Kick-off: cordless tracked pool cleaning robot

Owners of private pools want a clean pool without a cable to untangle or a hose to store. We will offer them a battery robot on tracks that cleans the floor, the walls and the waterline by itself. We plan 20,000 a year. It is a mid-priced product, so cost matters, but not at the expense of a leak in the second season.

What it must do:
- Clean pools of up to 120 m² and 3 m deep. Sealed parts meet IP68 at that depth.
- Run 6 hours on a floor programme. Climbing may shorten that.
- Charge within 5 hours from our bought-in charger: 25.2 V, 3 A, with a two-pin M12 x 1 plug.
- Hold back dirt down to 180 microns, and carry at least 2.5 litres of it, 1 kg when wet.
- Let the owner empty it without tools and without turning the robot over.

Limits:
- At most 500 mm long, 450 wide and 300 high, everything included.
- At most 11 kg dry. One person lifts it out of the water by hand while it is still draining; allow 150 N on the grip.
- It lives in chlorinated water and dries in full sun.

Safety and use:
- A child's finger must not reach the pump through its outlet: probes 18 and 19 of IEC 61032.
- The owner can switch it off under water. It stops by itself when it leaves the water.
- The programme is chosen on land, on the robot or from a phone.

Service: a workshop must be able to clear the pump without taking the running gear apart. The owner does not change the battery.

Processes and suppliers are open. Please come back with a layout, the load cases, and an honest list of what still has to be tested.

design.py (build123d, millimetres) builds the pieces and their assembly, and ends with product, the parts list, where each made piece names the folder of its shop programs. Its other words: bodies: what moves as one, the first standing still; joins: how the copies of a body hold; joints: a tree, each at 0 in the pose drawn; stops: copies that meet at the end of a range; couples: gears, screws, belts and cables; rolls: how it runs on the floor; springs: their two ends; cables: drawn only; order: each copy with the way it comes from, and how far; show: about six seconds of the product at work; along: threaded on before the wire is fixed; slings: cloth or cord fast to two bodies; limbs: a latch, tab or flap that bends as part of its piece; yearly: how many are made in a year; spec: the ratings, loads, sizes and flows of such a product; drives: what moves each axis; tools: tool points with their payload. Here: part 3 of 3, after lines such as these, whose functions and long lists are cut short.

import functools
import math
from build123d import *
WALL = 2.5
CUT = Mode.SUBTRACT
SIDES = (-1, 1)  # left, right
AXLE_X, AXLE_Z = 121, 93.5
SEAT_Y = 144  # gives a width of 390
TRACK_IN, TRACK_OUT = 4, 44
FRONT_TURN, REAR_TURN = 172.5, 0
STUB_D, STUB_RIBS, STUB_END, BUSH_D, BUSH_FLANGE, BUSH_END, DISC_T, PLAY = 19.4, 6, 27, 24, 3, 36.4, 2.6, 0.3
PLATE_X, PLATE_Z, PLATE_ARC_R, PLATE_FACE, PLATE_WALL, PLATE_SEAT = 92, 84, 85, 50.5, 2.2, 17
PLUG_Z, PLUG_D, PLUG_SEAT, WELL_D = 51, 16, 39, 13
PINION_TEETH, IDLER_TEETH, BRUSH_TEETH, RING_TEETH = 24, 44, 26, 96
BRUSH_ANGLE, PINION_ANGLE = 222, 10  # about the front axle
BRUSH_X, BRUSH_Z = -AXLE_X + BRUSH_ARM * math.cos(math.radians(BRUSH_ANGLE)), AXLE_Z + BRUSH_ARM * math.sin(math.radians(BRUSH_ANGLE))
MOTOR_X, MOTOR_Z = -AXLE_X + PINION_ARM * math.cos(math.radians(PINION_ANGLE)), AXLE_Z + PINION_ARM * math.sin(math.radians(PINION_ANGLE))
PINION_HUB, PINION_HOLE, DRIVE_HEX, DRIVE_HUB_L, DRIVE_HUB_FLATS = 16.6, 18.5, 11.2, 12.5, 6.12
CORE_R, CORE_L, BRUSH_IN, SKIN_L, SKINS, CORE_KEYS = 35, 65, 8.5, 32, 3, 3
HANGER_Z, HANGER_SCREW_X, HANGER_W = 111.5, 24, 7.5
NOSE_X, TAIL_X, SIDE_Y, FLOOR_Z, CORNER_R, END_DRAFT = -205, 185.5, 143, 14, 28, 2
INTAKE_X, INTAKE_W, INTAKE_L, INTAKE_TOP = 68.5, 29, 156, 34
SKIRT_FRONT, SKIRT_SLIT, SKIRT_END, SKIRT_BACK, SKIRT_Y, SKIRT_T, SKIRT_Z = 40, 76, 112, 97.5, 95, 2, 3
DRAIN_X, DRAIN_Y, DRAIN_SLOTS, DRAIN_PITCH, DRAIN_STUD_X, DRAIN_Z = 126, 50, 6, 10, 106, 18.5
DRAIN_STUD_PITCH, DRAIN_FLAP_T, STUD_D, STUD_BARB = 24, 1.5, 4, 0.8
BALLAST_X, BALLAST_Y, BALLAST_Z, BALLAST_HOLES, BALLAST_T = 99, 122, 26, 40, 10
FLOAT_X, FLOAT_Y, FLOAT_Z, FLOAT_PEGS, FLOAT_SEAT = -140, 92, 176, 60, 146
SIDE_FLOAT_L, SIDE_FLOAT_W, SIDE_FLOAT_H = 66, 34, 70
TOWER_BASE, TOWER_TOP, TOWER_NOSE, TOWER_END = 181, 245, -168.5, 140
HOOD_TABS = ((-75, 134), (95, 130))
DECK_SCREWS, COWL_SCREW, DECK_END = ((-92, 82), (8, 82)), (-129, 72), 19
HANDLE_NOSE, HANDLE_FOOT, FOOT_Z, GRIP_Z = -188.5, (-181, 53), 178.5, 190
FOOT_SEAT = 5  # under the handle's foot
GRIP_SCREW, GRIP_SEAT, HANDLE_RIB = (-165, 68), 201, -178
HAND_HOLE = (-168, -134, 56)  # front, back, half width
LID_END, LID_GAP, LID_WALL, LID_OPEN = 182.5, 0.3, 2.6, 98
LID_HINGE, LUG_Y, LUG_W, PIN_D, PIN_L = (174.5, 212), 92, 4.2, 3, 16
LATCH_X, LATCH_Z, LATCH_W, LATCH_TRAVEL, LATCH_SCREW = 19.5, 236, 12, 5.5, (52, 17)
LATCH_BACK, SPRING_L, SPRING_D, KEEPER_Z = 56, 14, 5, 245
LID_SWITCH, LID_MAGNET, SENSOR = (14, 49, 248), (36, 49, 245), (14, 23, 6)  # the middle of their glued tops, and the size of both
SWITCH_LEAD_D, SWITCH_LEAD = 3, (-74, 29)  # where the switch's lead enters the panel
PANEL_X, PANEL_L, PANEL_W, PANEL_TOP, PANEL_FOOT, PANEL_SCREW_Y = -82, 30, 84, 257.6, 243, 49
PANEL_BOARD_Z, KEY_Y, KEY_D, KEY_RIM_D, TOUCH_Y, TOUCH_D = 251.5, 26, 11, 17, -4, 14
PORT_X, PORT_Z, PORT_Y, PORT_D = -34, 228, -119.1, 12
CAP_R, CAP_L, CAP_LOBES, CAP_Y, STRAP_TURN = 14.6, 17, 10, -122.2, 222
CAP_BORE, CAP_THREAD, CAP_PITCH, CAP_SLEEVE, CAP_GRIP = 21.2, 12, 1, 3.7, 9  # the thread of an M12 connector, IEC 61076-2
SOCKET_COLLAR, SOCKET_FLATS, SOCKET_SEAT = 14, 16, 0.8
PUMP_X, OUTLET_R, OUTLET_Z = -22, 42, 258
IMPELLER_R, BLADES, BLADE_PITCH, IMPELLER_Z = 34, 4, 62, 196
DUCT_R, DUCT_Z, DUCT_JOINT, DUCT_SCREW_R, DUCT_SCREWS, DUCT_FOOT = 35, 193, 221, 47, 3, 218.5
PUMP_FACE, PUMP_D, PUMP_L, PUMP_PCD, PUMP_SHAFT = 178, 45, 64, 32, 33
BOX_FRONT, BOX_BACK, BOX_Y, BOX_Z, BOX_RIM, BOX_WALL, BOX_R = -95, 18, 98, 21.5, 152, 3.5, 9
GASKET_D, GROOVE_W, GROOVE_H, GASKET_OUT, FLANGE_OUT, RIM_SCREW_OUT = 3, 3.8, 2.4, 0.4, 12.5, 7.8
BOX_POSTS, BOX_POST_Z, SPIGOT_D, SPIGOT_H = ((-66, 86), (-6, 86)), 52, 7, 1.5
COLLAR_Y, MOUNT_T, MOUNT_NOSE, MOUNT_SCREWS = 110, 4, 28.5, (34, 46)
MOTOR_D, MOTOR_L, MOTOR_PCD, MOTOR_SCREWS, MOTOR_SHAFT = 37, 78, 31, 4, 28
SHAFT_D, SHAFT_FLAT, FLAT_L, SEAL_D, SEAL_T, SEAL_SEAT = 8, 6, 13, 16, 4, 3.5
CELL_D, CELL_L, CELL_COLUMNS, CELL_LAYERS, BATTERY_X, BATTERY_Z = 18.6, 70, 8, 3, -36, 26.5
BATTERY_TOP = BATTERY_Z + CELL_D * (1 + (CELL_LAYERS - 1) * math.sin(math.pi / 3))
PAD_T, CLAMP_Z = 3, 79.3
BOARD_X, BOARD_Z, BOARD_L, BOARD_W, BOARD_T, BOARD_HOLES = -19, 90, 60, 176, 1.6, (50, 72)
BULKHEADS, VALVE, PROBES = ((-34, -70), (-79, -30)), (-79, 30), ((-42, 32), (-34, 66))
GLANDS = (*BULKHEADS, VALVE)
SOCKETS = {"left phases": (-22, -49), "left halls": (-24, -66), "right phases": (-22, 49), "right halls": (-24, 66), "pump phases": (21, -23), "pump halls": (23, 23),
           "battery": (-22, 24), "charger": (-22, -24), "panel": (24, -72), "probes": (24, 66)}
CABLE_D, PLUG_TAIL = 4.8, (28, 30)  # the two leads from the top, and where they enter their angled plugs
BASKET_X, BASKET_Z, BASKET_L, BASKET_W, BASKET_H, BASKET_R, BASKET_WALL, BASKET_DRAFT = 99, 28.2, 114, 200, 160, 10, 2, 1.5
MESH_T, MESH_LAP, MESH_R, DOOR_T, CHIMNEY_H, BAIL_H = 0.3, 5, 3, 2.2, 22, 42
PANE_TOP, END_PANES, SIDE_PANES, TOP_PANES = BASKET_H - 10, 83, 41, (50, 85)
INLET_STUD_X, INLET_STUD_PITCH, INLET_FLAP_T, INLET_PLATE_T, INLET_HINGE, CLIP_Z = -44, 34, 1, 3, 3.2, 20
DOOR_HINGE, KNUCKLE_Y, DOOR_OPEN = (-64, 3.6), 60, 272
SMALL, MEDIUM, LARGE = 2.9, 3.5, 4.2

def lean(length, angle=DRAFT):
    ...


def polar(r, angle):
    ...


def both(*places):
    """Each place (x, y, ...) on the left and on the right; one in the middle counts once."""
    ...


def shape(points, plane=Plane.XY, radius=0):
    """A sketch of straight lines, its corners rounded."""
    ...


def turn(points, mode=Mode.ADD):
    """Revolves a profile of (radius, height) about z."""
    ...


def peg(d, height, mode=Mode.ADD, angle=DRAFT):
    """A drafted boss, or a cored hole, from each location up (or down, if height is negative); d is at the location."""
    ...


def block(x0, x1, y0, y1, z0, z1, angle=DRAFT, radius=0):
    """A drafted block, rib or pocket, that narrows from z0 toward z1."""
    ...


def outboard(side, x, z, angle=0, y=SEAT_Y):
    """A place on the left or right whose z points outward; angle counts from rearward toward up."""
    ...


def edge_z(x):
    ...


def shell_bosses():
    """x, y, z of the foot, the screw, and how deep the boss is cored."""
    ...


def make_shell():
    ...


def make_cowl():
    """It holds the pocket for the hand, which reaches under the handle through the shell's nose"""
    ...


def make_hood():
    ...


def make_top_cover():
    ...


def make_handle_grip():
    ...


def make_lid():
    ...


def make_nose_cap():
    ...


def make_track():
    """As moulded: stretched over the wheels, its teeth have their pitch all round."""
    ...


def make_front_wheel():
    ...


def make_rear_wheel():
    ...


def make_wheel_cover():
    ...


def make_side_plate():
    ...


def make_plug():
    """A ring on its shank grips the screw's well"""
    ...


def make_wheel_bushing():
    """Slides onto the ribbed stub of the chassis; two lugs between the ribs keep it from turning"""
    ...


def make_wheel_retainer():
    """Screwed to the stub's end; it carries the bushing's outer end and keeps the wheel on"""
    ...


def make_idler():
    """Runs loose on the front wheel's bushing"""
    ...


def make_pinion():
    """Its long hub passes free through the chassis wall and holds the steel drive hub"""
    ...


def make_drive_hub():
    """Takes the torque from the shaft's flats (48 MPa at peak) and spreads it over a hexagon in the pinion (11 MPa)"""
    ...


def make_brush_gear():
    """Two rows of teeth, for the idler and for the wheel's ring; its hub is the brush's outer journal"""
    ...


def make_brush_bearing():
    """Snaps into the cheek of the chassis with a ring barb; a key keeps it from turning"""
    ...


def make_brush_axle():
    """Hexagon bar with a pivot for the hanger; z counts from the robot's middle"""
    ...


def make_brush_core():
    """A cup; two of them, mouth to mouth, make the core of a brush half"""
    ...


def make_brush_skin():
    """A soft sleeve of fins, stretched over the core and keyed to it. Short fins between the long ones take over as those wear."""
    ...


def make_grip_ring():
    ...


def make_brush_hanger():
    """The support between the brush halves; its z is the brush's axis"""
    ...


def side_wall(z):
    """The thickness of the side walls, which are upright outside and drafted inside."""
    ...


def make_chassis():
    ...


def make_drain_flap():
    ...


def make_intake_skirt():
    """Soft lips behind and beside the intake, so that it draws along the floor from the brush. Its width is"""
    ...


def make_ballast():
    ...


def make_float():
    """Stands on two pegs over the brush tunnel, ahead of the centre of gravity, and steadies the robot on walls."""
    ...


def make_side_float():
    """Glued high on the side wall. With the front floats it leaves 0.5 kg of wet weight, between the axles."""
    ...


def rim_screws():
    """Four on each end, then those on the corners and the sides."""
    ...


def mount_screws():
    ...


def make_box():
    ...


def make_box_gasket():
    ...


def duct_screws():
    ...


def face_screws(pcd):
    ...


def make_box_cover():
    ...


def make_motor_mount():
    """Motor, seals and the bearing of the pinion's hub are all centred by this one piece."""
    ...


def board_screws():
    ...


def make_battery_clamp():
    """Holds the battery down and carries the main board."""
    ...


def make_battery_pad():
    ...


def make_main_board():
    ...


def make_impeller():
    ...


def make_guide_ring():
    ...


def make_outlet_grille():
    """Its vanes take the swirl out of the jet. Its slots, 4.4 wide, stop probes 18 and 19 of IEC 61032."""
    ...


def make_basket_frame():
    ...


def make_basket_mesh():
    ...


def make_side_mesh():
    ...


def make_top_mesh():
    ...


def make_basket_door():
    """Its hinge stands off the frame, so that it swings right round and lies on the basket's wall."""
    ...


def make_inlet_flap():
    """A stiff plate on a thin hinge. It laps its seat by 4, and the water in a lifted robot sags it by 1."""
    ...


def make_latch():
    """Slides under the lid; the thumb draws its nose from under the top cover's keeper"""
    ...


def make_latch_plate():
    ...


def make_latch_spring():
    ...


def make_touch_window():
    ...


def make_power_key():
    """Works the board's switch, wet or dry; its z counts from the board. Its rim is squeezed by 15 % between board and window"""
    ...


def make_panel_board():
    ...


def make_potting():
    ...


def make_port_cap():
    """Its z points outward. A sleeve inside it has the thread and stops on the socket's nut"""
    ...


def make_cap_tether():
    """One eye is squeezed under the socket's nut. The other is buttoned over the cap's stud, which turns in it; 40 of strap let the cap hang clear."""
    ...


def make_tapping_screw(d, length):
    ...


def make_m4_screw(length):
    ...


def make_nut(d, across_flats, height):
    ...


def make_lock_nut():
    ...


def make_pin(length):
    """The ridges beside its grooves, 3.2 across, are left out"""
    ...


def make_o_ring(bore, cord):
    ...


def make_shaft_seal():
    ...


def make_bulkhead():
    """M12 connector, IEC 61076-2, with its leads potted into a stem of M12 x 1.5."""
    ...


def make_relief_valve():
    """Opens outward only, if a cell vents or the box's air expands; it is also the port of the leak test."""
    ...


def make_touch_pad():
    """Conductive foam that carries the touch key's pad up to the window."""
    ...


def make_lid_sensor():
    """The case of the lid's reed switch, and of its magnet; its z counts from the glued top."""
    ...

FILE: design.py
def make_angled_plug():
    """Its z counts from the box's cover; the lead leaves along x."""
    reach, height = PLUG_TAIL
    with BuildPart() as plug:
        turn([(6, 5), (7.3, 5), (7.3, 16), (6.5, 16), (6.5, height + 5), (5, height + 6.5), (0, height + 6.5), (0, 6.5), (4.1, 6.5), (4.1, 14), (6, 14)])
        with Locations(Plane.YZ.location * Pos(0, height)):
            peg(11, reach, angle=3)
    return plug.part


def make_ring_terminal():
    with BuildPart() as terminal:
        with BuildSketch():
            Circle(4)
            with Locations((5, 0)):
                Rectangle(8, 3)
            Circle(2.15, mode=CUT)
        extrude(amount=-0.8)
        with Locations(Plane.YZ.offset(7).location * Pos(0, -1.9)):
            peg(3.6, 5, angle=0)
    return terminal.part


def motor_case(profile, pcd):
    with BuildPart() as case:
        turn([(SHAFT_D / 2 + 0.05, 1.9), (6, 1.9), (6, 0), *profile, (0, profile[-1][1]), (0, -12.2), (SHAFT_D / 2 + 0.05, -12.2)])
        with Locations(*face_screws(pcd)):
            peg(4, -7, CUT, 0)
    return case.part


def make_drive_motor():
    r = MOTOR_D / 2
    return motor_case([(r, 0), (r, -29), (r - 2.5, -29), (r - 2.5, -31), (r - 0.5, -31), (r - 0.5, -69), (r - 1.5, -69), (r - 1.5, -MOTOR_L)], MOTOR_PCD)


def make_pump_motor():
    r = PUMP_D / 2
    return motor_case([(r - 1, 0), (r, -1), (r, -54), (r - 2, -54), (r - 2, -PUMP_L)], PUMP_PCD)


def make_motor_shaft(length):
    with BuildPart() as shaft:
        turn([(0, -12), (SHAFT_D / 2, -12), (SHAFT_D / 2, length - 0.5), (SHAFT_D / 2 - 0.5, length), (2, length), (2, length - 9), (0, length - 9)])
        with PolarLocations(0, 2):
            add(block(SHAFT_FLAT / 2, SHAFT_D, -SHAFT_D, SHAFT_D, length - FLAT_L, length, 0), mode=CUT)
    return shaft.part


def make_battery():
    """Twenty-four cells between two holders, with the protection board on the front one."""
    height, half = BATTERY_TOP - BATTERY_Z, CELL_D * (CELL_COLUMNS + 0.5) / 2
    with BuildPart() as pack:
        with BuildSketch(Plane.YZ):
            for layer in range(CELL_LAYERS):
                with Locations(((layer % 2 - 0.5) * CELL_D / 2, CELL_D * (0.5 + layer * math.sin(math.pi / 3)))), GridLocations(CELL_D, 0, CELL_COLUMNS, 1):
                    Circle(9.1)
        extrude(amount=CELL_L / 2 - 2, both=True)
        for way in SIDES:
            extrude(shape([(-half, 0), (half, 0), (half, height), (-half, height)], Plane.YZ.offset(way * CELL_L / 2), 6), 11, dir=(-way, 0, 0))
        add(block(-CELL_L / 2 - 5, -CELL_L / 2, -55, 55, 14, height - 4, 0))
    return pack.part


CAP_FLOOR = PORT_Y - CAP_Y + CAP_L - WALL
SOCKET_END, SOCKET_MOUTH, SOCKET_BACK = PORT_Y - CAP_Y + CAP_SLEEVE + CAP_GRIP - 0.8, CAP_FLOOR - 1.2, -16


def make_charging_socket():
    """Goes in from inside the hood, with its lead moulded on. Its z points outward; the cap's O-ring closes its mouth."""
    end, mouth, flange = SOCKET_END, SOCKET_MOUTH, -WALL - 4
    with BuildPart() as socket:
        turn([(0, SOCKET_BACK), (4.5, SOCKET_BACK), (6, flange), (9.5, flange), (9.5, -WALL), (SOCKET_COLLAR / 2, -WALL), (SOCKET_COLLAR / 2, SOCKET_SEAT),
              (PORT_D / 2, SOCKET_SEAT), (PORT_D / 2, end - 0.5), (5.25, end), (5.25, mouth), (4.1, mouth), (4.1, mouth - 10), (0, mouth - 10)])
        add(block(-SOCKET_FLATS / 2, SOCKET_FLATS / 2, -12, 12, SOCKET_BACK, mouth, 0), mode=Mode.INTERSECT)
        with Locations((-1.8, 0, mouth - 10), (1.8, 0, mouth - 10)):
            peg(1.5, 8, angle=0)
    return socket.part


# ---------------------------------------------------------------- Assembly


def meshed(angle, teeth, line, mate_teeth):
    """The turn of a gear whose teeth lie in the gaps of its mate; line is the direction from it to that mate."""
    return line - (0.5 - (line + 180 - angle) * mate_teeth / 360) * 360 / teeth


BRUSH_TURN = BRUSH_ANGLE - ((BRUSH_ANGLE - FRONT_TURN) * RING_TEETH + 5 * 360) / BRUSH_TEETH
IDLER_TURN = meshed(BRUSH_TURN, IDLER_TEETH, BRUSH_ANGLE, BRUSH_TEETH)
PINION_TURN = meshed(IDLER_TURN, PINION_TEETH, PINION_ANGLE + 180, IDLER_TEETH)
UP = Rot(180, 0, 0)  # a screw that is driven from below
WHEELS = [(side, x, angle) for side in SIDES for x, angle in ((-AXLE_X, FRONT_TURN), (AXLE_X, REAR_TURN))]
COVER_Z = BOX_RIM + BOX_WALL
SIDE_FLOAT_Y = SIDE_Y - side_wall(FLOAT_Z) - SIDE_FLOAT_W / 2
BASKET = Pos(BASKET_X, 0, BASKET_Z)
PORT = outboard(-1, PORT_X, PORT_Z, 0, -PORT_Y)
PUMP = Pos(PUMP_X, 0, PUMP_FACE)


def on_axle(side, x, angle=0, height=0):
    return outboard(side, x, AXLE_Z, angle, SEAT_Y + height)


def on_brush(side, y, angle=0):
    return outboard(side, BRUSH_X, BRUSH_Z, BRUSH_TURN + angle, y)


def on_motor(side, height=0, angle=0):
    return outboard(side, MOTOR_X, MOTOR_Z, angle, COLLAR_Y + height)


def on_plug(height):
    return [outboard(side, 0, AXLE_Z + way * PLUG_Z, y=SEAT_Y + height) for side in SIDES for way in SIDES]


def on_basket_wall(angle, across_basket):
    """The middle of the panes on the inside of a wall, with z pointing inward."""
    z = (CLIP_Z + PANE_TOP) / 2
    return BASKET * Rot(0, 0, angle) * Pos(across_basket / 2 - BASKET_WALL - lean(z, BASKET_DRAFT), 0, z) * Rot(0, -90 - BASKET_DRAFT, 0)


def motor_faces(height):
    """The places of all motor screws, that far above their seats."""
    return [face * Pos(x, y, MOUNT_T + height) for face, pcd in ((on_motor(-1), MOTOR_PCD), (on_motor(1), MOTOR_PCD), (PUMP, PUMP_PCD)) for x, y in face_screws(pcd)]


if __name__ == "__main__":
    screw = functools.cache(make_tapping_screw)
    m4_screw, pin, o_ring = functools.cache(make_m4_screw), functools.cache(make_pin), functools.cache(make_o_ring)
    front_wheel, rear_wheel, wheel_cover, track = make_front_wheel(), make_rear_wheel(), make_wheel_cover(), make_track()
    bushing, retainer, side_plate, plug = make_wheel_bushing(), make_wheel_retainer(), make_side_plate(), make_plug()
    pinion, idler, brush_gear, brush_bearing = make_pinion(), make_idler(), make_brush_gear(), make_brush_bearing()
    brush_axle, brush_core, brush_skin, grip_ring = make_brush_axle(), make_brush_core(), make_brush_skin(), make_grip_ring()
    drain_flap, ballast, foam_float, side_float = make_drain_flap(), make_ballast(), make_float(), make_side_float()
    motor_mount, drive_motor, drive_shaft, shaft_seal = make_motor_mount(), make_drive_motor(), make_motor_shaft(MOTOR_SHAFT), make_shaft_seal()
    bulkhead, bulkhead_nut, angled_plug = make_bulkhead(), make_nut(12, 17, 4), make_angled_plug()
    probe_nut, ring_terminal, drive_hub = make_lock_nut(), make_ring_terminal(), make_drive_hub()
    basket_mesh, side_mesh, top_mesh = make_basket_mesh(), make_side_mesh(), make_top_mesh()
    assembly = Compound(children=[
        make_chassis(),  # Chassis-1
        *[Pos(DRAIN_STUD_X, side * DRAIN_Y, DRAIN_Z - DRAIN_FLAP_T) * drain_flap for side in SIDES],  # Drain flap
        Pos(0, 0, FLOOR_Z - SKIRT_T) * make_intake_skirt(),  # Intake skirt-1
        *[Pos(BALLAST_X, side * BALLAST_Y, BALLAST_Z) * ballast for side in SIDES],  # Ballast
        *[Pos(BALLAST_X + way * BALLAST_HOLES / 2, side * BALLAST_Y, BALLAST_Z + BALLAST_T) * screw(MEDIUM, 19) for side in SIDES for way in SIDES],  # Ballast screw
        *[Pos(0, side * FLOAT_Y, 0) * foam_float for side in SIDES],  # Float
        *[Pos(BASKET_X, side * SIDE_FLOAT_Y, FLOAT_Z) * side_float for side in SIDES],  # Side float
        make_box(),  # Motor box-1
        *[Pos(x, y, BOX_Z - WALL) * UP * screw(MEDIUM, 13) for x, y in both(*BOX_POSTS)],  # Box screw
        Pos(BATTERY_X, 0, BATTERY_Z) * make_battery(),  # Battery-1
        Pos(BATTERY_X, 0, CLAMP_Z - PAD_T) * make_battery_pad(),  # Battery pad-1
        make_battery_clamp(),  # Battery clamp-1
        *[Pos(x, y, BOX_POST_Z + WALL) * screw(MEDIUM, 13) for x, y in both(*BOX_POSTS)],  # Clamp screw

        Pos(BOARD_X, 0, BOARD_Z) * make_main_board(),  # Main board-1
        *[Pos(x, y, BOARD_Z + BOARD_T) * screw(SMALL, 9.5) for x, y in board_screws()],  # Board screw
        *[on_motor(side) * motor_mount for side in SIDES],  # Motor mount
        *[on_motor(side, 0.5) * o_ring(40, 2) for side in SIDES],  # Mount O-ring
        *[on_motor(side, MOUNT_T) * Pos(x, y) * screw(MEDIUM, 13) for side in SIDES for x, y in mount_screws()],  # Mount screw
        *[on_motor(side) * drive_motor for side in SIDES],  # Drive motor
        *[on_motor(side, 0, PINION_TURN) * drive_shaft for side in SIDES],  # Drive shaft
        *[face * Pos(0, 0, SEAL_SEAT + k * SEAL_T) * shaft_seal for face in (on_motor(-1), on_motor(1), PUMP) for k in (0, 1)],  # Shaft seal
        *[at * m4_screw(10) for at in motor_faces(0)],  # Motor screw
        *[at * o_ring(4, 1) for at in (*motor_faces(-0.375), *(Pos(x, y, COVER_Z - 0.375) for x, y in PROBES))],  # Screw O-ring
        Pos(0, 0, BOX_RIM - GROOVE_H / 2) * make_box_gasket(),  # Box gasket-1
        make_box_cover(),  # Box cover-1
        *[Pos(x, y, COVER_Z) * screw(MEDIUM, 16) for x, y in rim_screws()],  # Flange screw
        *[Pos(x, y, COVER_Z - 0.575) * o_ring(12, 1.5) for x, y in GLANDS],  # Bulkhead O-ring
        Pos(*BULKHEADS[0], COVER_Z) * bulkhead,  # Charge bulkhead-1
        Pos(*BULKHEADS[1], COVER_Z) * bulkhead,  # Panel bulkhead-1
        Pos(*VALVE, COVER_Z) * make_relief_valve(),  # Relief valve-1
        *[Pos(x, y, BOX_RIM - 4) * Rot(0, 0, 30) * bulkhead_nut for x, y in GLANDS],  # Bulkhead nut
        Pos(*BULKHEADS[0], COVER_Z) * Rot(0, 0, 180) * angled_plug,  # Charge plug-1
        Pos(*BULKHEADS[1], COVER_Z) * Rot(0, 0, 180) * angled_plug,  # Panel plug-1
        *[Pos(x, y, COVER_Z) * m4_screw(10) for x, y in PROBES],  # Water probe
        *[Pos(x, y, BOX_RIM) * ring_terminal for x, y in PROBES],  # Probe terminal
        *[Pos(x, y, BOX_RIM - 0.8) * UP * probe_nut for x, y in PROBES],  # Probe nut
        PUMP * make_pump_motor(),  # Pump motor-1
        PUMP * make_motor_shaft(PUMP_SHAFT),  # Pump shaft-1
        Pos(PUMP_X, 0, IMPELLER_Z) * make_impeller(),  # Impeller-1
        PUMP * Pos(0, 0, PUMP_SHAFT + WALL) * m4_screw(10),  # Impeller screw-1
        Pos(PUMP_X, 0, 0) * make_guide_ring(),  # Guide ring-1
        Pos(PUMP_X, 0, 0) * make_outlet_grille(),  # Outlet grille-1
        *[Pos(x, y, DUCT_JOINT + WALL) * screw(MEDIUM, 16) for x, y in duct_screws()],  # Duct screw
        Pos(BRUSH_X, 0, BRUSH_Z) * Rot(90, 0, 0) * make_brush_hanger(),  # Brush hanger-1
        *[Pos(BRUSH_X + way * HANGER_SCREW_X, 0, HANGER_Z - 3) * UP * screw(MEDIUM, 16) for way in SIDES],  # Hanger screw
        *[outboard(side, BRUSH_X, BRUSH_Z) * brush_bearing for side in SIDES],  # Brush bearing
        *[on_brush(side, 0) * brush_axle for side in SIDES],  # Brush axle
        *[at * brush_core for side in SIDES for at in (on_brush(side, BRUSH_IN), on_brush(side, BRUSH_IN + 2 * CORE_L) * UP)],  # Brush core
        *[on_brush(side, BRUSH_IN + k * CORE_L / 2, 360 * k / CORE_KEYS) * brush_skin for side in SIDES for k in range(SKINS)],  # Brush skin
        *[on_brush(side, BRUSH_IN + SKINS * CORE_L / 2) * grip_ring for side in SIDES],  # Grip ring
        *[on_brush(side, SEAT_Y) * brush_gear for side in SIDES],  # Brush gear
        *[on_motor(side, SEAT_Y - COLLAR_Y, PINION_TURN) * pinion for side in SIDES],  # Pinion
        *[on_motor(side, MOTOR_SHAFT - DRIVE_HUB_L, PINION_TURN) * drive_hub for side in SIDES],  # Drive hub
        *[on_motor(side, MOTOR_SHAFT + WALL, PINION_TURN) * m4_screw(10) for side in SIDES],  # Pinion screw
        *[on_axle(side, -AXLE_X, IDLER_TURN) * idler for side in SIDES],  # Idler
        *[on_axle(side, x) * bushing for side, x, _ in WHEELS],  # Wheel bushing
        *[on_axle(side, -AXLE_X, FRONT_TURN) * front_wheel for side in SIDES],  # Front wheel
        *[on_axle(side, AXLE_X, REAR_TURN) * rear_wheel for side in SIDES],  # Rear wheel
        *[on_axle(side, x) * retainer for side, x, _ in WHEELS],  # Wheel retainer
        *[on_axle(side, x, 0, STUB_END + DISC_T) * screw(LARGE, 19) for side, x, _ in WHEELS],  # Wheel screw
        *[on_axle(side, x, angle) * wheel_cover for side, x, angle in WHEELS],  # Wheel cover
        *[Pos(0, side * (SEAT_Y + (TRACK_IN + TRACK_OUT) / 2), AXLE_Z) * Rot(90, 0, 0) * track for side in SIDES],  # Track
        *[on_axle(side, 0) * side_plate for side in SIDES],  # Side plate
        *[at * screw(LARGE, 16) for at in on_plug(PLATE_SEAT + WALL)],  # Plate screw
        *[at * plug for at in on_plug(PLUG_SEAT)],  # Plug
        make_shell(),  # Shell-1
        *[Pos(x, y, z - WALL) * UP * screw(LARGE, 16) for x, y, z in both(*(boss[:3] for boss in shell_bosses() if boss[3] == LARGE))],  # Shell screw
        make_nose_cap(),  # Nose cap-1
        make_hood(),  # Hood-1
        *[Pos(x, y, TOWER_BASE) * UP * screw(MEDIUM, 13) for x, y in both(*HOOD_TABS)],  # Hood screw
        make_cowl(),  # Cowl-1
        make_top_cover(),  # Top cover-1
        *[Pos(x, y, edge_z(x) - 5.5) * UP * screw(MEDIUM, 13) for x, y in both(*DECK_SCREWS, COWL_SCREW)],  # Cover screw
        make_handle_grip(),  # Handle grip-1
        *[Pos(x, y, GRIP_SEAT) * UP * screw(SMALL, 9.5) for x, y in both(GRIP_SCREW)],  # Grip screw
        *[Pos(x, y, FOOT_Z - FOOT_SEAT) * UP * screw(LARGE, 25) for x, y in both(HANDLE_FOOT)],  # Handle screw
        Pos(PANEL_X, 0, 0) * make_touch_window(),  # Touch window-1
        Pos(PANEL_X, 0, PANEL_BOARD_Z) * make_panel_board(),  # Panel board-1
        Pos(PANEL_X, KEY_Y, PANEL_BOARD_Z + BOARD_T) * make_power_key(),  # Power key-1
        Pos(PANEL_X, TOUCH_Y, PANEL_BOARD_Z + BOARD_T) * make_touch_pad(),  # Touch pad-1
        Pos(PANEL_X, 0, 0) * make_potting(),  # Potting-1
        *[Pos(x, y, PANEL_FOOT) * UP * screw(SMALL, 9.5) for x, y in both((PANEL_X, PANEL_SCREW_Y))],  # Panel screw
        Pos(*LID_SWITCH) * make_lid_sensor(),  # Lid switch-1
        PORT * Rot(0, 0, STRAP_TURN) * make_cap_tether(),  # Cap tether-1
        PORT * make_charging_socket(),  # Charging socket-1
        PORT * Pos(0, 0, SOCKET_SEAT) * make_nut(PORT_D, 18, 6),  # Socket nut-1
        PORT * Pos(0, 0, (SOCKET_MOUTH + CAP_FLOOR) / 2) * o_ring(8, 1.5),  # Cap O-ring-1
        outboard(-1, PORT_X, PORT_Z, 0, -CAP_Y) * make_port_cap(),  # Port cap-1
        make_lid(),  # Lid-1
        Pos(*LID_MAGNET) * make_lid_sensor(),  # Lid magnet-1
        *[outboard(side, *LID_HINGE, y=LUG_Y - LUG_W / 2) * pin(PIN_L) for side in SIDES],  # Lid pin
        make_latch(),  # Latch-1
        Pos(LATCH_BACK, 0, LATCH_Z + 3.2) * Rot(0, 90, 0) * make_latch_spring(),  # Latch spring-1
        Pos(0, 0, LATCH_Z - 0.3) * make_latch_plate(),  # Latch plate-1
        *[Pos(x, y, LATCH_Z - 2.7) * UP * screw(SMALL, 9.5) for x, y in both(LATCH_SCREW)],  # Latch screw
        BASKET * make_basket_frame(),  # Basket frame-1
        *[on_basket_wall(angle, BASKET_L) * basket_mesh for angle in (180, 0)],  # Basket mesh
        *[on_basket_wall(side * 90, BASKET_W) * side_mesh for side in SIDES],  # Side mesh
        *[BASKET * Pos(0, side * sum(TOP_PANES) / 2, BASKET_H - BASKET_WALL - MESH_T) * top_mesh for side in SIDES],  # Top mesh
        BASKET * make_basket_door(),  # Basket door-1
        *[BASKET * outboard(side, *DOOR_HINGE, y=KNUCKLE_Y - 6) * pin(12) for side in SIDES],  # Door pin
        BASKET * Pos(INLET_STUD_X, 0, CHIMNEY_H) * make_inlet_flap(),  # Inlet flap-1
    ])


# ---------------------------------------------------------------- Product


def copies(name, first, last=None):
    return [f"{name}-{k}" for k in range(first, (last or first) + 1)]


def of_side(k, name, count=1):
    """The copies of a piece on the left (k = 0) or on the right (k = 1)."""
    return copies(name, k * count + 1, (k + 1) * count)


def put(names, way=(0, 0, 1), travel=40):
    return {"put": [names] if isinstance(names, str) else names, "from": list(way), "travel": travel}


def thread(d, pitch, start, end, male=False):
    return {"male": male, "d": d, "pitch": pitch, "from": list(start), "to": list(end)}


def motor_threads(pcd):
    return [thread(4, 0.7, (x, y, 0), (x, y, -7)) for x, y in face_screws(pcd)]


GREY, SILVER, SLATE, GRAPHITE, BLACK, WHITE = (f"{colour} plastic" for colour in ("#b6b6bb", "#cdcdd2", "#767579", "#3e3e43", "#1b1b1e", "#e9e9e4"))
POM = "acetal (POM)"
MADE = {
    "Chassis": ("ABS", "#29292d plastic"), "Drain flap": ("rubber EPDM", "black rubber"), "Intake skirt": ("rubber EPDM", "black rubber"),
    "Ballast": ("stainless steel 316", "stainless steel"), "Float": ("foam", "white foam"),
    "Side float": ("foam", "white foam"), "Motor box": ("PP-GF30", BLACK), "Box cover": ("PP-GF30", BLACK), "Box gasket": ("silicone", "#c4552d rubber"), "Motor mount": ("PP-GF30", BLACK),
    "Battery clamp": ("PC-ABS V0", SLATE), "Battery pad": ("foam", "black foam"), "Main board": ("FR4", "green"), "Panel board": ("FR4", "green"),
    "Impeller": ("PA6-GF30", "#1f6fb5 plastic"), "Guide ring": ("ABS", BLACK), "Outlet grille": ("ASA", SLATE),
    "Brush hanger": (POM, BLACK), "Brush bearing": (POM, BLACK), "Brush axle": ("stainless steel 316", "stainless steel"), "Brush core": ("ABS", GRAPHITE),
    "Brush skin": ("TPE", "#3a3a3f rubber"), "Grip ring": ("foam", "#4b4b51 foam"),
    "Brush gear": (POM, WHITE), "Pinion": (POM, WHITE), "Idler": (POM, WHITE), "Wheel bushing": (POM, WHITE), "Wheel retainer": (POM, WHITE),
    "Drive hub": ("sintered stainless steel", "stainless steel"), "Power key": ("silicone", "#3a3a3f rubber"),
    "Front wheel": (POM, "#242427 plastic"), "Rear wheel": (POM, "#242427 plastic"), "Wheel cover": ("ASA", GRAPHITE), "Track": ("TPU", "#252528 rubber"),
    "Side plate": ("ASA", GRAPHITE), "Plug": ("TPE", "#38383c rubber"),
    "Shell": ("ASA", GREY), "Nose cap": ("ASA", GREY), "Hood": ("ASA", SLATE), "Cowl": ("ASA", BLACK), "Top cover": ("ASA", SILVER), "Handle grip": ("ASA", BLACK),
    "Touch window": ("PC", "#202026 plastic"), "Cap tether": ("silicone", "#3a3a3f rubber"), "Port cap": ("PP", GRAPHITE),
    "Lid": ("PC", "clear"), "Latch": (POM, SILVER), "Latch plate": (POM, SILVER), "Latch spring": ("stainless steel 316", "stainless steel"),
    "Basket frame": ("PP", WHITE), "Basket door": ("PP", WHITE), "Inlet flap": ("silicone", "black rubber"),
    **dict.fromkeys(("Basket mesh", "Side mesh", "Top mesh"), ("fabric", "#d9dde0 fabric")),
}
STAINLESS = {
    "TAPPING 2.9x9.5": ("Board screw", "Panel screw", "Latch screw", "Grip screw"),
    "TAPPING 3.5x13": ("Box screw", "Clamp screw", "Mount screw", "Hood screw", "Cover screw"),
    "TAPPING 3.5x16": ("Flange screw", "Duct screw", "Hanger screw"), "TAPPING 3.5x19": ("Ballast screw",),
    "TAPPING 4.2x16": ("Plate screw", "Shell screw"), "TAPPING 4.2x19": ("Wheel screw",), "TAPPING 4.2x25": ("Handle screw",),
    "ISO7045 M4x10": ("Water probe",), "ISO10511 M4": ("Probe nut",), "ISO4035 M12x1": ("Socket nut",),
    "grooved pin ISO 8745 3 x 16": ("Lid pin",), "grooved pin ISO 8745 3 x 12": ("Door pin",),
}
LOCKING_SCREW = {"bought": "pan head screw ISO 7045 M4 x 10 with locking patch", "material": "stainless steel 316", "finish": "stainless steel",
                 "threads": [thread(4, 0.7, (0, 0, 0), (0, 0, -10), True)]}
CODINGS = {"Charge": "T-coded, 4 poles, 63 V 12 A", "Panel": "A-coded, 8 poles, 30 V 2 A"}
GEARMOTOR = "brushless gear motor 37 mm, 24 V 16 W, 56:1, 80 rpm, 1.4 N m, with Hall sensors and a shaft with two flats"
PUMP_MOTOR = "brushless motor 45 mm, 24 V 50 W, 2600 rpm, 0.18 N m, with Hall sensors and two 608 bearings"
pieces = {
    **{name: {"folder": name.lower().replace(" ", "_"), "material": material, "finish": finish} for name, (material, finish) in MADE.items()},
    **{name: {"bought": size, "material": "stainless steel 316", "finish": "stainless steel"} for size, names in STAINLESS.items() for name in names},
    **{name: {"bought": f"ORING {size}", "material": "rubber EPDM"} for name, size in (("Mount O-ring", "40x2"), ("Screw O-ring", "4x1"), ("Cap O-ring", "8x1.5"), ("Bulkhead O-ring", "12x1.5"))},
    **{name: dict(LOCKING_SCREW) for name in ("Motor screw", "Impeller screw", "Pinion screw")},
    **{f"{name} bulkhead": {"bought": f"M12 bulkhead connector IP68 with leads, {coding}", "material": "stainless steel 316", "finish": "stainless steel", "grams": 14,
                            "threads": [thread(12, 1.5, (0, 0, 0), (0, 0, -8), True), thread(12, 1, (0, 0, 4), (0, 0, 14), True)]} for name, coding in CODINGS.items()},
    **{f"{name} plug": {"bought": f"angled M12 plug IP68, moulded on its lead, {coding}", "material": "PA6-GF30", "finish": BLACK, "grams": 12,
                        "threads": [thread(12, 1, (0, 0, 5), (0, 0, 14))]} for name, coding in CODINGS.items()},
    "Relief valve": {"bought": "one-way pressure relief valve M12 x 1.5, IP68, opens at 0.3 bar", "material": "PA6-GF30", "finish": BLACK, "grams": 4,
                     "threads": [thread(12, 1.5, (0, 0, 0), (0, 0, -8), True)]},
    "Touch pad": {"bought": "conductive foam pad 14 x 3.4, self-adhesive", "material": "foam", "finish": "#77777c foam", "grams": 0.2},
    "Lid switch": {"bought": "reed switch IP68, 23 x 14 x 6, moulded on its lead, closed while its magnet is within 15 mm", "material": "PA6-GF30", "finish": BLACK, "grams": 5},
    "Lid magnet": {"bought": "magnet for the reed switch, 23 x 14 x 6, moulded in plastic", "material": "PA6-GF30", "finish": BLACK, "grams": 6},
    "Probe terminal": {"bought": "crimp ring terminal M4, 0.5 mm2, tinned", "material": "copper", "finish": "zinc steel", "grams": 0.6},
    "Bulkhead nut": {"bought": "lock nut M12 x 1.5", "material": "PA6", "finish": BLACK, "grams": 1, "threads": [thread(12, 1.5, (0, 0, 0), (0, 0, 4))]},
    "Shaft seal": {"bought": "rotary shaft seal 8 x 16 x 4 FKM", "material": "rubber FKM", "finish": "#5a3426 rubber", "grams": 1.5},
    "Drive motor": {"bought": GEARMOTOR, "material": "steel", "finish": "zinc steel", "grams": 345, "threads": motor_threads(MOTOR_PCD)},
    "Drive shaft": {"bought": GEARMOTOR, "material": "stainless steel 316", "finish": "stainless steel", "grams": 15,
                    "threads": [thread(4, 0.7, (0, 0, MOTOR_SHAFT), (0, 0, MOTOR_SHAFT - 9))]},
    "Pump motor": {"bought": PUMP_MOTOR, "material": "steel", "finish": "zinc steel", "grams": 430, "threads": motor_threads(PUMP_PCD)},
    "Pump shaft": {"bought": PUMP_MOTOR, "material": "stainless steel 316", "finish": "stainless steel", "grams": 17,
                   "threads": [thread(4, 0.7, (0, 0, PUMP_SHAFT), (0, 0, PUMP_SHAFT - 9))]},
    "Battery": {"bought": "lithium-ion battery pack 6S4P 18650, 22.2 V 10.4 Ah, with protection board and thermistor", "finish": "#2a62b8 plastic", "grams": 1250},
    "Charging socket": {"bought": "two-pin M12 charging socket IP68, 30 V 5 A, rear mounted, moulded on the charge plug's lead", "material": "PA6-GF30", "finish": BLACK, "grams": 9,
                        "threads": [thread(CAP_THREAD, CAP_PITCH, (0, 0, SOCKET_SEAT), (0, 0, SOCKET_END), True)]},
    "Potting": {"bought": "polyurethane potting resin", "material": "resin", "finish": BLACK, "grams": 15},
}
pieces["Port cap"]["threads"] = [thread(CAP_THREAD, CAP_PITCH, (0, 0, CAP_SLEEVE), (0, 0, CAP_SLEEVE + CAP_GRIP))]

MESHES = [f"{name} mesh-{k}" for name in ("Top", "Basket", "Side") for k in (1, 2)]
bodies = {
    "frame": ["Chassis-1"],
    "impeller": ["Pump shaft-1", "Impeller-1", "Impeller screw-1"],
    "lid": ["Lid-1", "Lid magnet-1", "Latch plate-1", *copies("Latch screw", 1, 2), "Latch spring-1"],
    "latch": ["Latch-1"],
    "basket": ["Basket frame-1", *MESHES, *copies("Door pin", 1, 2)],
    "door": ["Basket door-1", "Inlet flap-1"],
    "cap": ["Port cap-1", "Cap O-ring-1"],
}
joints = [
    {"name": "impeller", "type": "hinge", "on": "frame", "moves": "impeller", "at": [PUMP_X, 0, IMPELLER_Z], "axis": [0, 0, 1]},
    {"name": "lid", "type": "hinge", "on": "frame", "moves": "lid", "at": [LID_HINGE[0], 0, LID_HINGE[1]], "axis": [0, 1, 0], "range": [0, LID_OPEN],
     "after": {"latch": LATCH_TRAVEL}, "holds_by": ["Latch-1", "Top cover-1"]},
    {"name": "latch", "type": "slide", "on": "lid", "moves": "latch", "at": [LATCH_BACK, 0, LATCH_Z], "axis": [1, 0, 0], "range": [0, LATCH_TRAVEL]},
    {"name": "basket", "type": "slide", "on": "frame", "moves": "basket", "at": [BASKET_X, 0, BASKET_Z], "axis": [0, 0, 1], "range": [0, 240],
     "after": {"latch": LATCH_TRAVEL, "lid": LID_OPEN}, "comes_out": True, "holds_by": "hand"},
    {"name": "door", "type": "hinge", "on": "basket", "moves": "door", "at": [BASKET_X + DOOR_HINGE[0], 0, BASKET_Z + DOOR_HINGE[1]], "axis": [0, 1, 0], "range": [0, DOOR_OPEN],
     "after": {"latch": LATCH_TRAVEL, "lid": LID_OPEN, "basket": 360, "clip": 7}, "holds_by": ["Basket door-1", "Basket frame-1"]},
    {"name": "cap", "type": "screw", "on": "frame", "moves": "cap", "at": [PORT_X, CAP_Y, PORT_Z], "axis": [0, -1, 0], "pitch": CAP_PITCH, "range": [0, 360 * CAP_GRIP / CAP_PITCH], "comes_out": True},
]
joins = [
    ["Battery pad-1", "Battery clamp-1", "glue"], ["Nose cap-1", "Shell-1", "weld"],  # ultrasonic; its energy director is left out
    ["Potting-1", "Touch window-1", "glue"], ["Potting-1", "Panel board-1", "glue"],
    ["Touch pad-1", "Panel board-1", "glue"], ["Cap O-ring-1", "Port cap-1", "press"],
    ["Lid switch-1", "Top cover-1", "glue"], ["Lid magnet-1", "Lid-1", "glue"],
    *([mesh, "Basket frame-1", "weld"] for mesh in MESHES), ["Inlet flap-1", "Basket door-1", "snap"], ["Intake skirt-1", "Chassis-1", "snap"],
    *([seal, housing, "press"] for k, housing in enumerate(("Motor mount-1", "Motor mount-2", "Box cover-1")) for seal in of_side(k, "Shaft seal", 2)),
]
couples, drives, wheels = [], [], []
box_steps, gear_steps, brush_steps = [], [], []
for k, (side, name) in enumerate(zip(SIDES, ("left", "right"))):
    out, n = (0, side, 0), k + 1
    front_cover, rear_cover = of_side(k, "Wheel cover", 2)
    cores, skins = of_side(k, "Brush core", 2), of_side(k, "Brush skin", SKINS)
    turning = {
        f"{name} wheel": (-AXLE_X, AXLE_Z, [f"Front wheel-{n}", front_cover]),
        f"{name} rear wheel": (AXLE_X, AXLE_Z, [f"Rear wheel-{n}", rear_cover]),
        f"{name} brush": (BRUSH_X, BRUSH_Z, [f"Brush gear-{n}", f"Brush axle-{n}", *cores, *skins, f"Grip ring-{n}"]),
        f"{name} idler": (-AXLE_X, AXLE_Z, [f"Idler-{n}"]),
        f"{name} pinion": (MOTOR_X, MOTOR_Z, [f"Pinion-{n}", f"Drive hub-{n}", f"Drive shaft-{n}", f"Pinion screw-{n}"]),
    }
    for body, (x, z, members) in turning.items():
        bodies[body] = members
        joints.append({"name": body, "type": "hinge", "on": "frame", "moves": body, "at": [x, side * SEAT_Y, z], "axis": [0, -1, 0]})
    couples += [
        {"follows": f"{name} brush", "drive": f"{name} wheel", "ratio": RING_TEETH / BRUSH_TEETH, "between": [f"Brush gear-{n}", f"Front wheel-{n}"]},
        {"follows": f"{name} idler", "drive": f"{name} brush", "ratio": -BRUSH_TEETH / IDLER_TEETH, "between": [f"Idler-{n}", f"Brush gear-{n}"]},
        {"follows": f"{name} pinion", "drive": f"{name} idler", "ratio": -IDLER_TEETH / PINION_TEETH, "between": [f"Pinion-{n}", f"Idler-{n}"]},
        {"follows": f"{name} rear wheel", "drive": f"{name} wheel", "between": [f"Rear wheel-{n}", f"Front wheel-{n}"], "belt": f"Track-{n}"},
    ]
    # 1.4 N m, and 74 rpm at 22.2 V, through 4:1, less the losses of three meshes and the brush's drag; the driver limits the current to 1.75 A
    drives.append({"joint": f"{name} wheel", "by": [f"Drive motor-{n}", f"Drive shaft-{n}"], "rated": 3, "peak": 6, "speed": 110})
    wheels += [[f"{name} wheel", f"Front wheel-{n}"], [f"{name} rear wheel", f"Rear wheel-{n}"]]
    joins += [
        [f"Drain flap-{n}", "Chassis-1", "snap"], [f"Brush bearing-{n}", "Chassis-1", "snap"], [f"Float-{n}", "Chassis-1", "press"], [f"Side float-{n}", "Chassis-1", "glue"],
        [front_cover, f"Front wheel-{n}", "snap"], [rear_cover, f"Rear wheel-{n}", "snap"],
        *([plug_copy, f"Side plate-{n}", "press"] for plug_copy in of_side(k, "Plug", 2)),
        # A push fit only: the hexagon carries the torque, and the roller is shut in between hanger and wheel
        *([part, f"Brush axle-{n}", "press"] for part in (*cores, f"Brush gear-{n}")),
        *([sleeve, cores[j // 2], "press"] for j, sleeve in enumerate((*skins, f"Grip ring-{n}"))),
        [f"Lid pin-{n}", "Shell-1", "press"], [f"Door pin-{n}", "Basket frame-1", "press"], [f"Drive hub-{n}", f"Pinion-{n}", "press"],
    ]
    seals = of_side(k, "Shaft seal", 2)
    box_steps += [
        {"group": f"{name} drive", "steps": [
            put(f"Motor mount-{n}"), put(seals[0], out, 30), put(seals[1], out, 25), put([f"Drive motor-{n}", f"Drive shaft-{n}"], (0, -side, 0)),
            put(of_side(k, "Screw O-ring", 4), out, 30), put(of_side(k, "Motor screw", 4), out, 40), put(f"Mount O-ring-{n}", (0, -side, 0), 90)]},
        put(f"@{name} drive", out, 100), put(of_side(k, "Mount screw", 4), out, 25),
    ]
    brush_steps += [
        put(f"Brush bearing-{n}", out, 20),
        {"group": f"{name} roller", "steps": [put(cores[0]), put(cores[1], out), *(put(skin, (0, -side, 0), 110) for skin in skins[::-1]), put(f"Grip ring-{n}", out)]},
        put(f"@{name} roller", (0, 0, -1), 130),
        {"group": f"{name} brush shaft", "steps": [put(f"Brush axle-{n}"), put(f"Brush gear-{n}", out)]},
    ]
    gear_steps += [
        {"group": f"{name} pinion", "steps": [put(f"Pinion-{n}"), put(f"Drive hub-{n}", (0, -side, 0), 20)]},
        put(of_side(k, "Wheel bushing", 2), out), put(f"Idler-{n}", out), put(f"@{name} pinion", out, 45), put(f"Pinion screw-{n}", out),
        put(f"@{name} brush shaft", out, 180), put([f"Front wheel-{n}", f"Rear wheel-{n}"], out, 50), put(of_side(k, "Wheel retainer", 2), out, 25),
        put(of_side(k, "Wheel screw", 2), out), put(f"Track-{n}", out, 50), put(f"Side plate-{n}", out, 45), put(of_side(k, "Plate screw", 2), out, 50),
        put(of_side(k, "Plug", 2), out, 20), put([front_cover, rear_cover], out),
    ]
drives.append({"joint": "impeller", "by": ["Pump motor-1", "Pump shaft-1"], "rated": 0.18, "peak": 0.36, "speed": 14400})  # 2400 rpm at 22.2 V

BELOW, LEFT, RIGHT = (0, 0, -1), (0, -1, 0), (0, 1, 0)
order = [
    put("Chassis-1"), put(copies("Drain flap", 1, 2), BELOW, 15), put("Intake skirt-1", BELOW, 15),
    put(copies("Ballast", 1, 2), travel=170), put(copies("Ballast screw", 1, 4), travel=170),
    put(copies("Float", 1, 2), travel=80), put(copies("Side float", 1, 2), travel=90),
    {"group": "box cover", "steps": [
        put("Box cover-1"), put("Shaft seal-5"), put("Shaft seal-6"), put(["Pump motor-1", "Pump shaft-1"], BELOW, 70), put(copies("Screw O-ring", 9, 14)),
        put(copies("Motor screw", 9, 12), travel=55), put(copies("Water probe", 1, 2)), put(copies("Probe terminal", 1, 2), BELOW), put(copies("Probe nut", 1, 2), BELOW),
        put(copies("Bulkhead O-ring", 1, 3)), put(["Charge bulkhead-1", "Panel bulkhead-1", "Relief valve-1"]), put(copies("Bulkhead nut", 1, 3), BELOW)]},
    {"group": "clamp", "steps": [put("Battery clamp-1"), put("Battery pad-1", BELOW)]},
    {"group": "sealed box", "steps": [
        put("Motor box-1"), put("Battery-1", travel=135), put("@clamp", travel=110), put(copies("Clamp screw", 1, 4), travel=120), put("Main board-1", travel=70),
        put(copies("Board screw", 1, 4), travel=80), *box_steps, put("Box gasket-1", travel=10), put("@box cover", travel=50), put(copies("Flange screw", 1, 16)),
        put("Impeller-1"), put("Impeller screw-1"), put("Guide ring-1"), put("Outlet grille-1"), put(copies("Duct screw", 1, 3), travel=55)]},
    put("@sealed box", travel=170), put(copies("Box screw", 1, 4), BELOW, 25),
    {"group": "door", "steps": [put("Basket door-1"), put("Inlet flap-1", travel=15)]},
    {"group": "basket", "steps": [put("Basket frame-1"), put(MESHES, BELOW, 165), put("@door", BELOW), put("Door pin-1", LEFT, 50), put("Door pin-2", RIGHT, 50)]},
    put("@basket", travel=170),
    {"group": "keys", "steps": [put("Panel board-1"), put("Touch pad-1", travel=10)]},
    {"group": "panel", "steps": [put("Touch window-1"), put("Power key-1", BELOW, 20), put("@keys", BELOW, 15), {"put": ["Potting-1"], "in_place": "poured"}]},
    {"group": "roof", "steps": [put("Top cover-1"), put("@panel", BELOW), put(copies("Panel screw", 1, 2), BELOW),
                                put("Handle grip-1", BELOW, 60), put(copies("Grip screw", 1, 2), BELOW),
                                put("Lid switch-1", BELOW)]},  # it hangs on the panel's board by its lead
    {"group": "catch", "steps": [put("Latch-1"), put("Latch spring-1", (1, 0, 0), 15)]},
    {"group": "tower", "steps": [put("Hood-1"), put("Cowl-1", (-1, 0, 0), 45)]},
    {"group": "top", "steps": [
        put("Shell-1"), put("Nose cap-1", (-1, 0, 0), 20), put("@tower", BELOW, 125), put(copies("Hood screw", 1, 4), BELOW, 70),
        put("Charging socket-1", RIGHT, 30), put("Cap tether-1", LEFT, 30), put("Socket nut-1", LEFT, 25),  # the strap is folded aside for nut and cap
        put("@roof", travel=70), put(copies("Cover screw", 1, 6), BELOW, 120), put(copies("Handle screw", 1, 2), BELOW, 80),
        put("Lid-1", travel=60), put("Lid pin-1", LEFT, 60), put("Lid pin-2", RIGHT, 60),
        put("@catch", BELOW, 135), put("Latch plate-1", BELOW, 120), put(copies("Latch screw", 1, 2), BELOW, 125),
        put("Lid magnet-1", BELOW, 135)]},
    put(["Charge plug-1", "Panel plug-1"]),  # they hang on the leads of the top, and go on while it is held over the chassis
    put("Brush hanger-1", BELOW, 110), put(copies("Hanger screw", 1, 2), BELOW, 125), *brush_steps, *gear_steps,
    # The top goes on last, so it comes off first: seven screws lay the impeller and the plugs open
    put("@top", travel=140), put(copies("Shell screw", 1, 7), BELOW, 190),
    {"group": "cap", "steps": [put("Port cap-1"), put("Cap O-ring-1", RIGHT, 20)]}, put("@cap", LEFT, 25),
]


def cable(d, colour, *way):
    return {"d": d, "finish": f"{colour} rubber", "through": [["frame", list(point), list(heading)] for point, heading in way]}


def plugged(name, z, pin=0):
    """A cable's last stretch, from z straight down into its socket on the main board."""
    x, y = BOARD_X + SOCKETS[name][0], SOCKETS[name][1] + pin
    return ((x, y, z), BELOW), ((x, y, BOARD_Z + BOARD_T), BELOW)


def into_plug(x, y):
    return (x - PLUG_TAIL[0], y, COVER_Z + PLUG_TAIL[1]), REARWARD


def from_bulkhead(x, y):
    return (x, y, COVER_Z - 8), BELOW


# Rails: VBAT, 22.2 V (25.2 V full) from the battery's protection board through a 10 A fuse and a P-channel switch, 4.5 A when it climbs and 9 A at peak,
#   on 1.5 mm2 leads and a 10 A plug. The power key turns the switch on and the controller holds it; off, the battery gives a few microamps;
#   3.3 V, 0.4 A from a TPS5430 on VBAT, for the ESP32, the inertial sensor, the Hall sensors and the panel;
#   the charger gives 25.2 V, 3 A through the socket under the cap, a bulkhead connector, a fuse and a Schottky diode, and wakes the controller.
# Drivers: one DRV8316 for each motor, 8 A at most; a drive motor takes 0.9 A and is limited to 1.75 A, the pump 2.6 A and 5.1 A. The controller reads each current.
#   Each has a three-core phase cable and a five-core Hall cable.
# Inputs: power key, touch key, three lamps and the lid switch by the panel's eight-core cable; two water probes by single wires, pulsed through capacitors so that no direct current flows.
#   The touch key chooses the programme on land, and is ignored while the probes are wet.
# Stop: the power key, a sealed switch of 5 N that works under water, puts all three drivers to sleep by wire, and the controller then drops VBAT.
#   The lid switch is closed while the lid is shut; when it opens, or its lead breaks, the pump's driver goes to sleep by wire.
#   Probes that fall dry, or a stall, make the controller let go of the STOP line, which switches all three bridges off. There are no brakes.
# The two leads from the top have loops, so that it lifts 100 before they are unplugged.
# Those that hang from the box's cover are 250 long, with the slack folded under it; they are drawn short
ABOVE, FORWARD, REARWARD = (0, 0, 1), (-1, 0, 0), (1, 0, 0)
PUMP_CAP_R, PUMP_CAP_Z = PUMP_D / 2 - 2, PUMP_FACE - PUMP_L + 5
cables = [
    cable(CABLE_D, "black", ((PORT_X, PORT_Y - SOCKET_BACK, PORT_Z), RIGHT), ((PORT_X - 18, -86, PORT_Z - 3), (-1, 0, -0.15)), ((-92, -88, 221), FORWARD),
          ((-112, -80, 203), (0, 0.4, -1)), ((-94, BULKHEADS[0][1], COVER_Z + PLUG_TAIL[1]), REARWARD), into_plug(*BULKHEADS[0])),
    cable(CABLE_D, "grey", ((*BULKHEADS[1], PANEL_BOARD_Z), BELOW), ((*BULKHEADS[1], PANEL_FOOT - 3), BELOW), ((-85, -10, 220), (-0.2, 1, 0)), ((-87, 26, 216), (0, 1, -0.15)),
          ((-103, 44, 202), (-1, 0, -0.7)), ((-122.5, 20, 188), LEFT), ((-122.5, -14, COVER_Z + PLUG_TAIL[1]), LEFT), into_plug(*BULKHEADS[1])),
    cable(SWITCH_LEAD_D, "black", ((LID_SWITCH[0] - SENSOR[0] / 2, LID_SWITCH[1], LID_SWITCH[2] - SENSOR[2] / 2), FORWARD), ((-64, 49, 245), FORWARD),
          ((-74, 49, 235), BELOW), ((-74, 39, 225), LEFT), ((*SWITCH_LEAD, 235), ABOVE), ((*SWITCH_LEAD, PANEL_BOARD_Z), ABOVE)),
    cable(CABLE_D, "black", from_bulkhead(*BULKHEADS[0]), ((-36, -53, 130.5), RIGHT), ((-39, -41, 130.5), RIGHT), *plugged("charger", 113.5)),
    cable(CABLE_D, "grey", from_bulkhead(*BULKHEADS[1]), ((-72, -46, 130), (0.4, -0.9, 0)), ((-44, -80, 130), (1, -0.3, 0)),
          ((-13, -77, 130), (1, 0.25, 0)), *plugged("panel", 111)),
    *(cable(2.6, colour, ((-74.5, 2 * pin, BATTERY_TOP - 4), ABOVE), ((-74.5, 2 * pin, 108), ABOVE), ((-56, 13 + 2 * pin, 128), (0.8, 0.6, 0)), *plugged("battery", 112, 2 * pin))
      for pin, colour in zip(SIDES, ("red", "black"))),
    *(cable(1.5, "blue", ((x + 12, y, BOX_RIM - 1.9), REARWARD), ((x + 28, (y + SOCKETS["probes"][1]) / 2, 138), (1, 0, -1.5)), *plugged("probes", 112, pin)) for pin, (x, y) in zip(SIDES, PROBES)),
]
for side, name, (kind, d) in zip(SIDES, ("left", "right"), (("phases", 4), ("halls", 3))):
    back, inward, outward = side * (COLLAR_Y - MOTOR_L), (0, -side, 0), (0, side, 0)
    u, v = polar(PUMP_CAP_R, side * 45)
    cables += [
        cable(4, "black", ((MOTOR_X + 4, back, MOTOR_Z + 10), inward), ((MOTOR_X + 4, back - side * 13.5, MOTOR_Z + 23.5), ABOVE),
              ((MOTOR_X + 6, back, MOTOR_Z + 37), (0.3, side, 0)), ((-54, side * 45, 139), (1, side * 0.4, 0)), *plugged(f"{name} phases", 124)),
        cable(3, "grey", ((MOTOR_X - 14, back, MOTOR_Z), inward), ((MOTOR_X - 15, back - side * 18, MOTOR_Z + 12), (0, -side * 0.4, 1)),
              ((MOTOR_X - 15, back, 126), outward), ((MOTOR_X - 15, side * 50, 126), outward), ((MOTOR_X + 2, side * 66, 126), REARWARD),
              ((-55, side * 66, 126), REARWARD), *plugged(f"{name} halls", 114)),
        cable(d, "black" if d > 3 else "grey", ((PUMP_X + u, v, PUMP_CAP_Z), (u, v, 0)), *plugged(f"pump {kind}", PUMP_CAP_Z - 12.5)),
    ]

product = {
    "name": "Cordless tracked pool cleaning robot",
    "yearly": 20000,
    "pieces": pieces,
    "bodies": bodies,
    "joins": joins,
    "joints": joints,
    "couples": couples,
    "drives": drives,
    "rolls": {"along": [-1, 0, 0], "wheels": wheels, "driven_by": "left wheel"},
    "limbs": [
        {"name": "clip", "of": "Basket door-1", "box": [[BASKET_L / 2 - 0.5, -12, 0.5], [BASKET_L / 2 + 5, 12, CLIP_Z + 13]],
         "at": [BASKET_X + BASKET_L / 2 + 3, 0, BASKET_Z + 0.5], "axis": [0, 1, 0], "range": [0, 7]},
        # Water lifts the flap, which bends at its thin hinge
        {"name": "flap", "of": "Inlet flap-1", "box": [[INLET_HINGE, -INTAKE_L, -1], [40, INTAKE_L, INLET_PLATE_T + 1]],
         "at": [BASKET_X + INLET_STUD_X + INLET_HINGE, 0, BASKET_Z + CHIMNEY_H + INLET_FLAP_T / 2], "axis": [0, -1, 0], "range": [0, 60]},
    ],
    "stops": [
        {"joint": "latch", "at": 0, "between": ["Latch-1", "Lid-1"]}, {"joint": "latch", "at": LATCH_TRAVEL, "between": ["Latch-1", "Lid-1"]},
        {"joint": "lid", "at": LID_OPEN, "between": ["Lid-1", "Shell-1"]},
    ],
    "springs": [{"copy": "Latch spring-1", "from": ["latch", [LATCH_BACK, 0, LATCH_Z + 3.2]], "to": ["lid", [LATCH_BACK + SPRING_L, 0, LATCH_Z + 3.2]]}],
    "slings": [["Cap tether-1", "frame", "cap"]],
    "cables": cables,
    "order": order,
    "show": [
        {"move": {"impeller": 720, "flap": 60}, "seconds": 0.4},
        {"move": {"left wheel": 360, "right wheel": 360, "impeller": 7200}, "seconds": 3, "steady": True},
        {"move": {"latch": LATCH_TRAVEL, "flap": 0}, "seconds": 0.4},
        {"move": {"lid": LID_OPEN}, "seconds": 1.2},
        {"move": {"basket": 240}, "seconds": 1.4},
    ],
    "tools": [{"on": "Basket frame-1", "at": [BASKET_X, 0, BASKET_Z + 40], "payload_kg": 1}],
    "spec": {
        "size": [432, 390, 258], "grams": 9500, "volts": 22.2, "ip": 68,  # the mass is an estimate
        "watts": 100, "run_hours": 6,  # 100 W while it climbs; 6 hours on the floor programme, at 36 W
        "loads": [{"on": "Top cover-1", "newtons": 150, "way": [0, 0, 1], "at": [HAND_HOLE[0] - 8, 0, 200]}],  # lifted from the pool, still draining
        "flows": [{"of": "water", "bar": 0.05, "in": [INTAKE_X, 0, FLOOR_Z + 3], "out": [PUMP_X - 14.2, 0, OUTLET_Z - 3], "open": {"flap": 60}, "shut": {"flap": 0}}],
    },
}
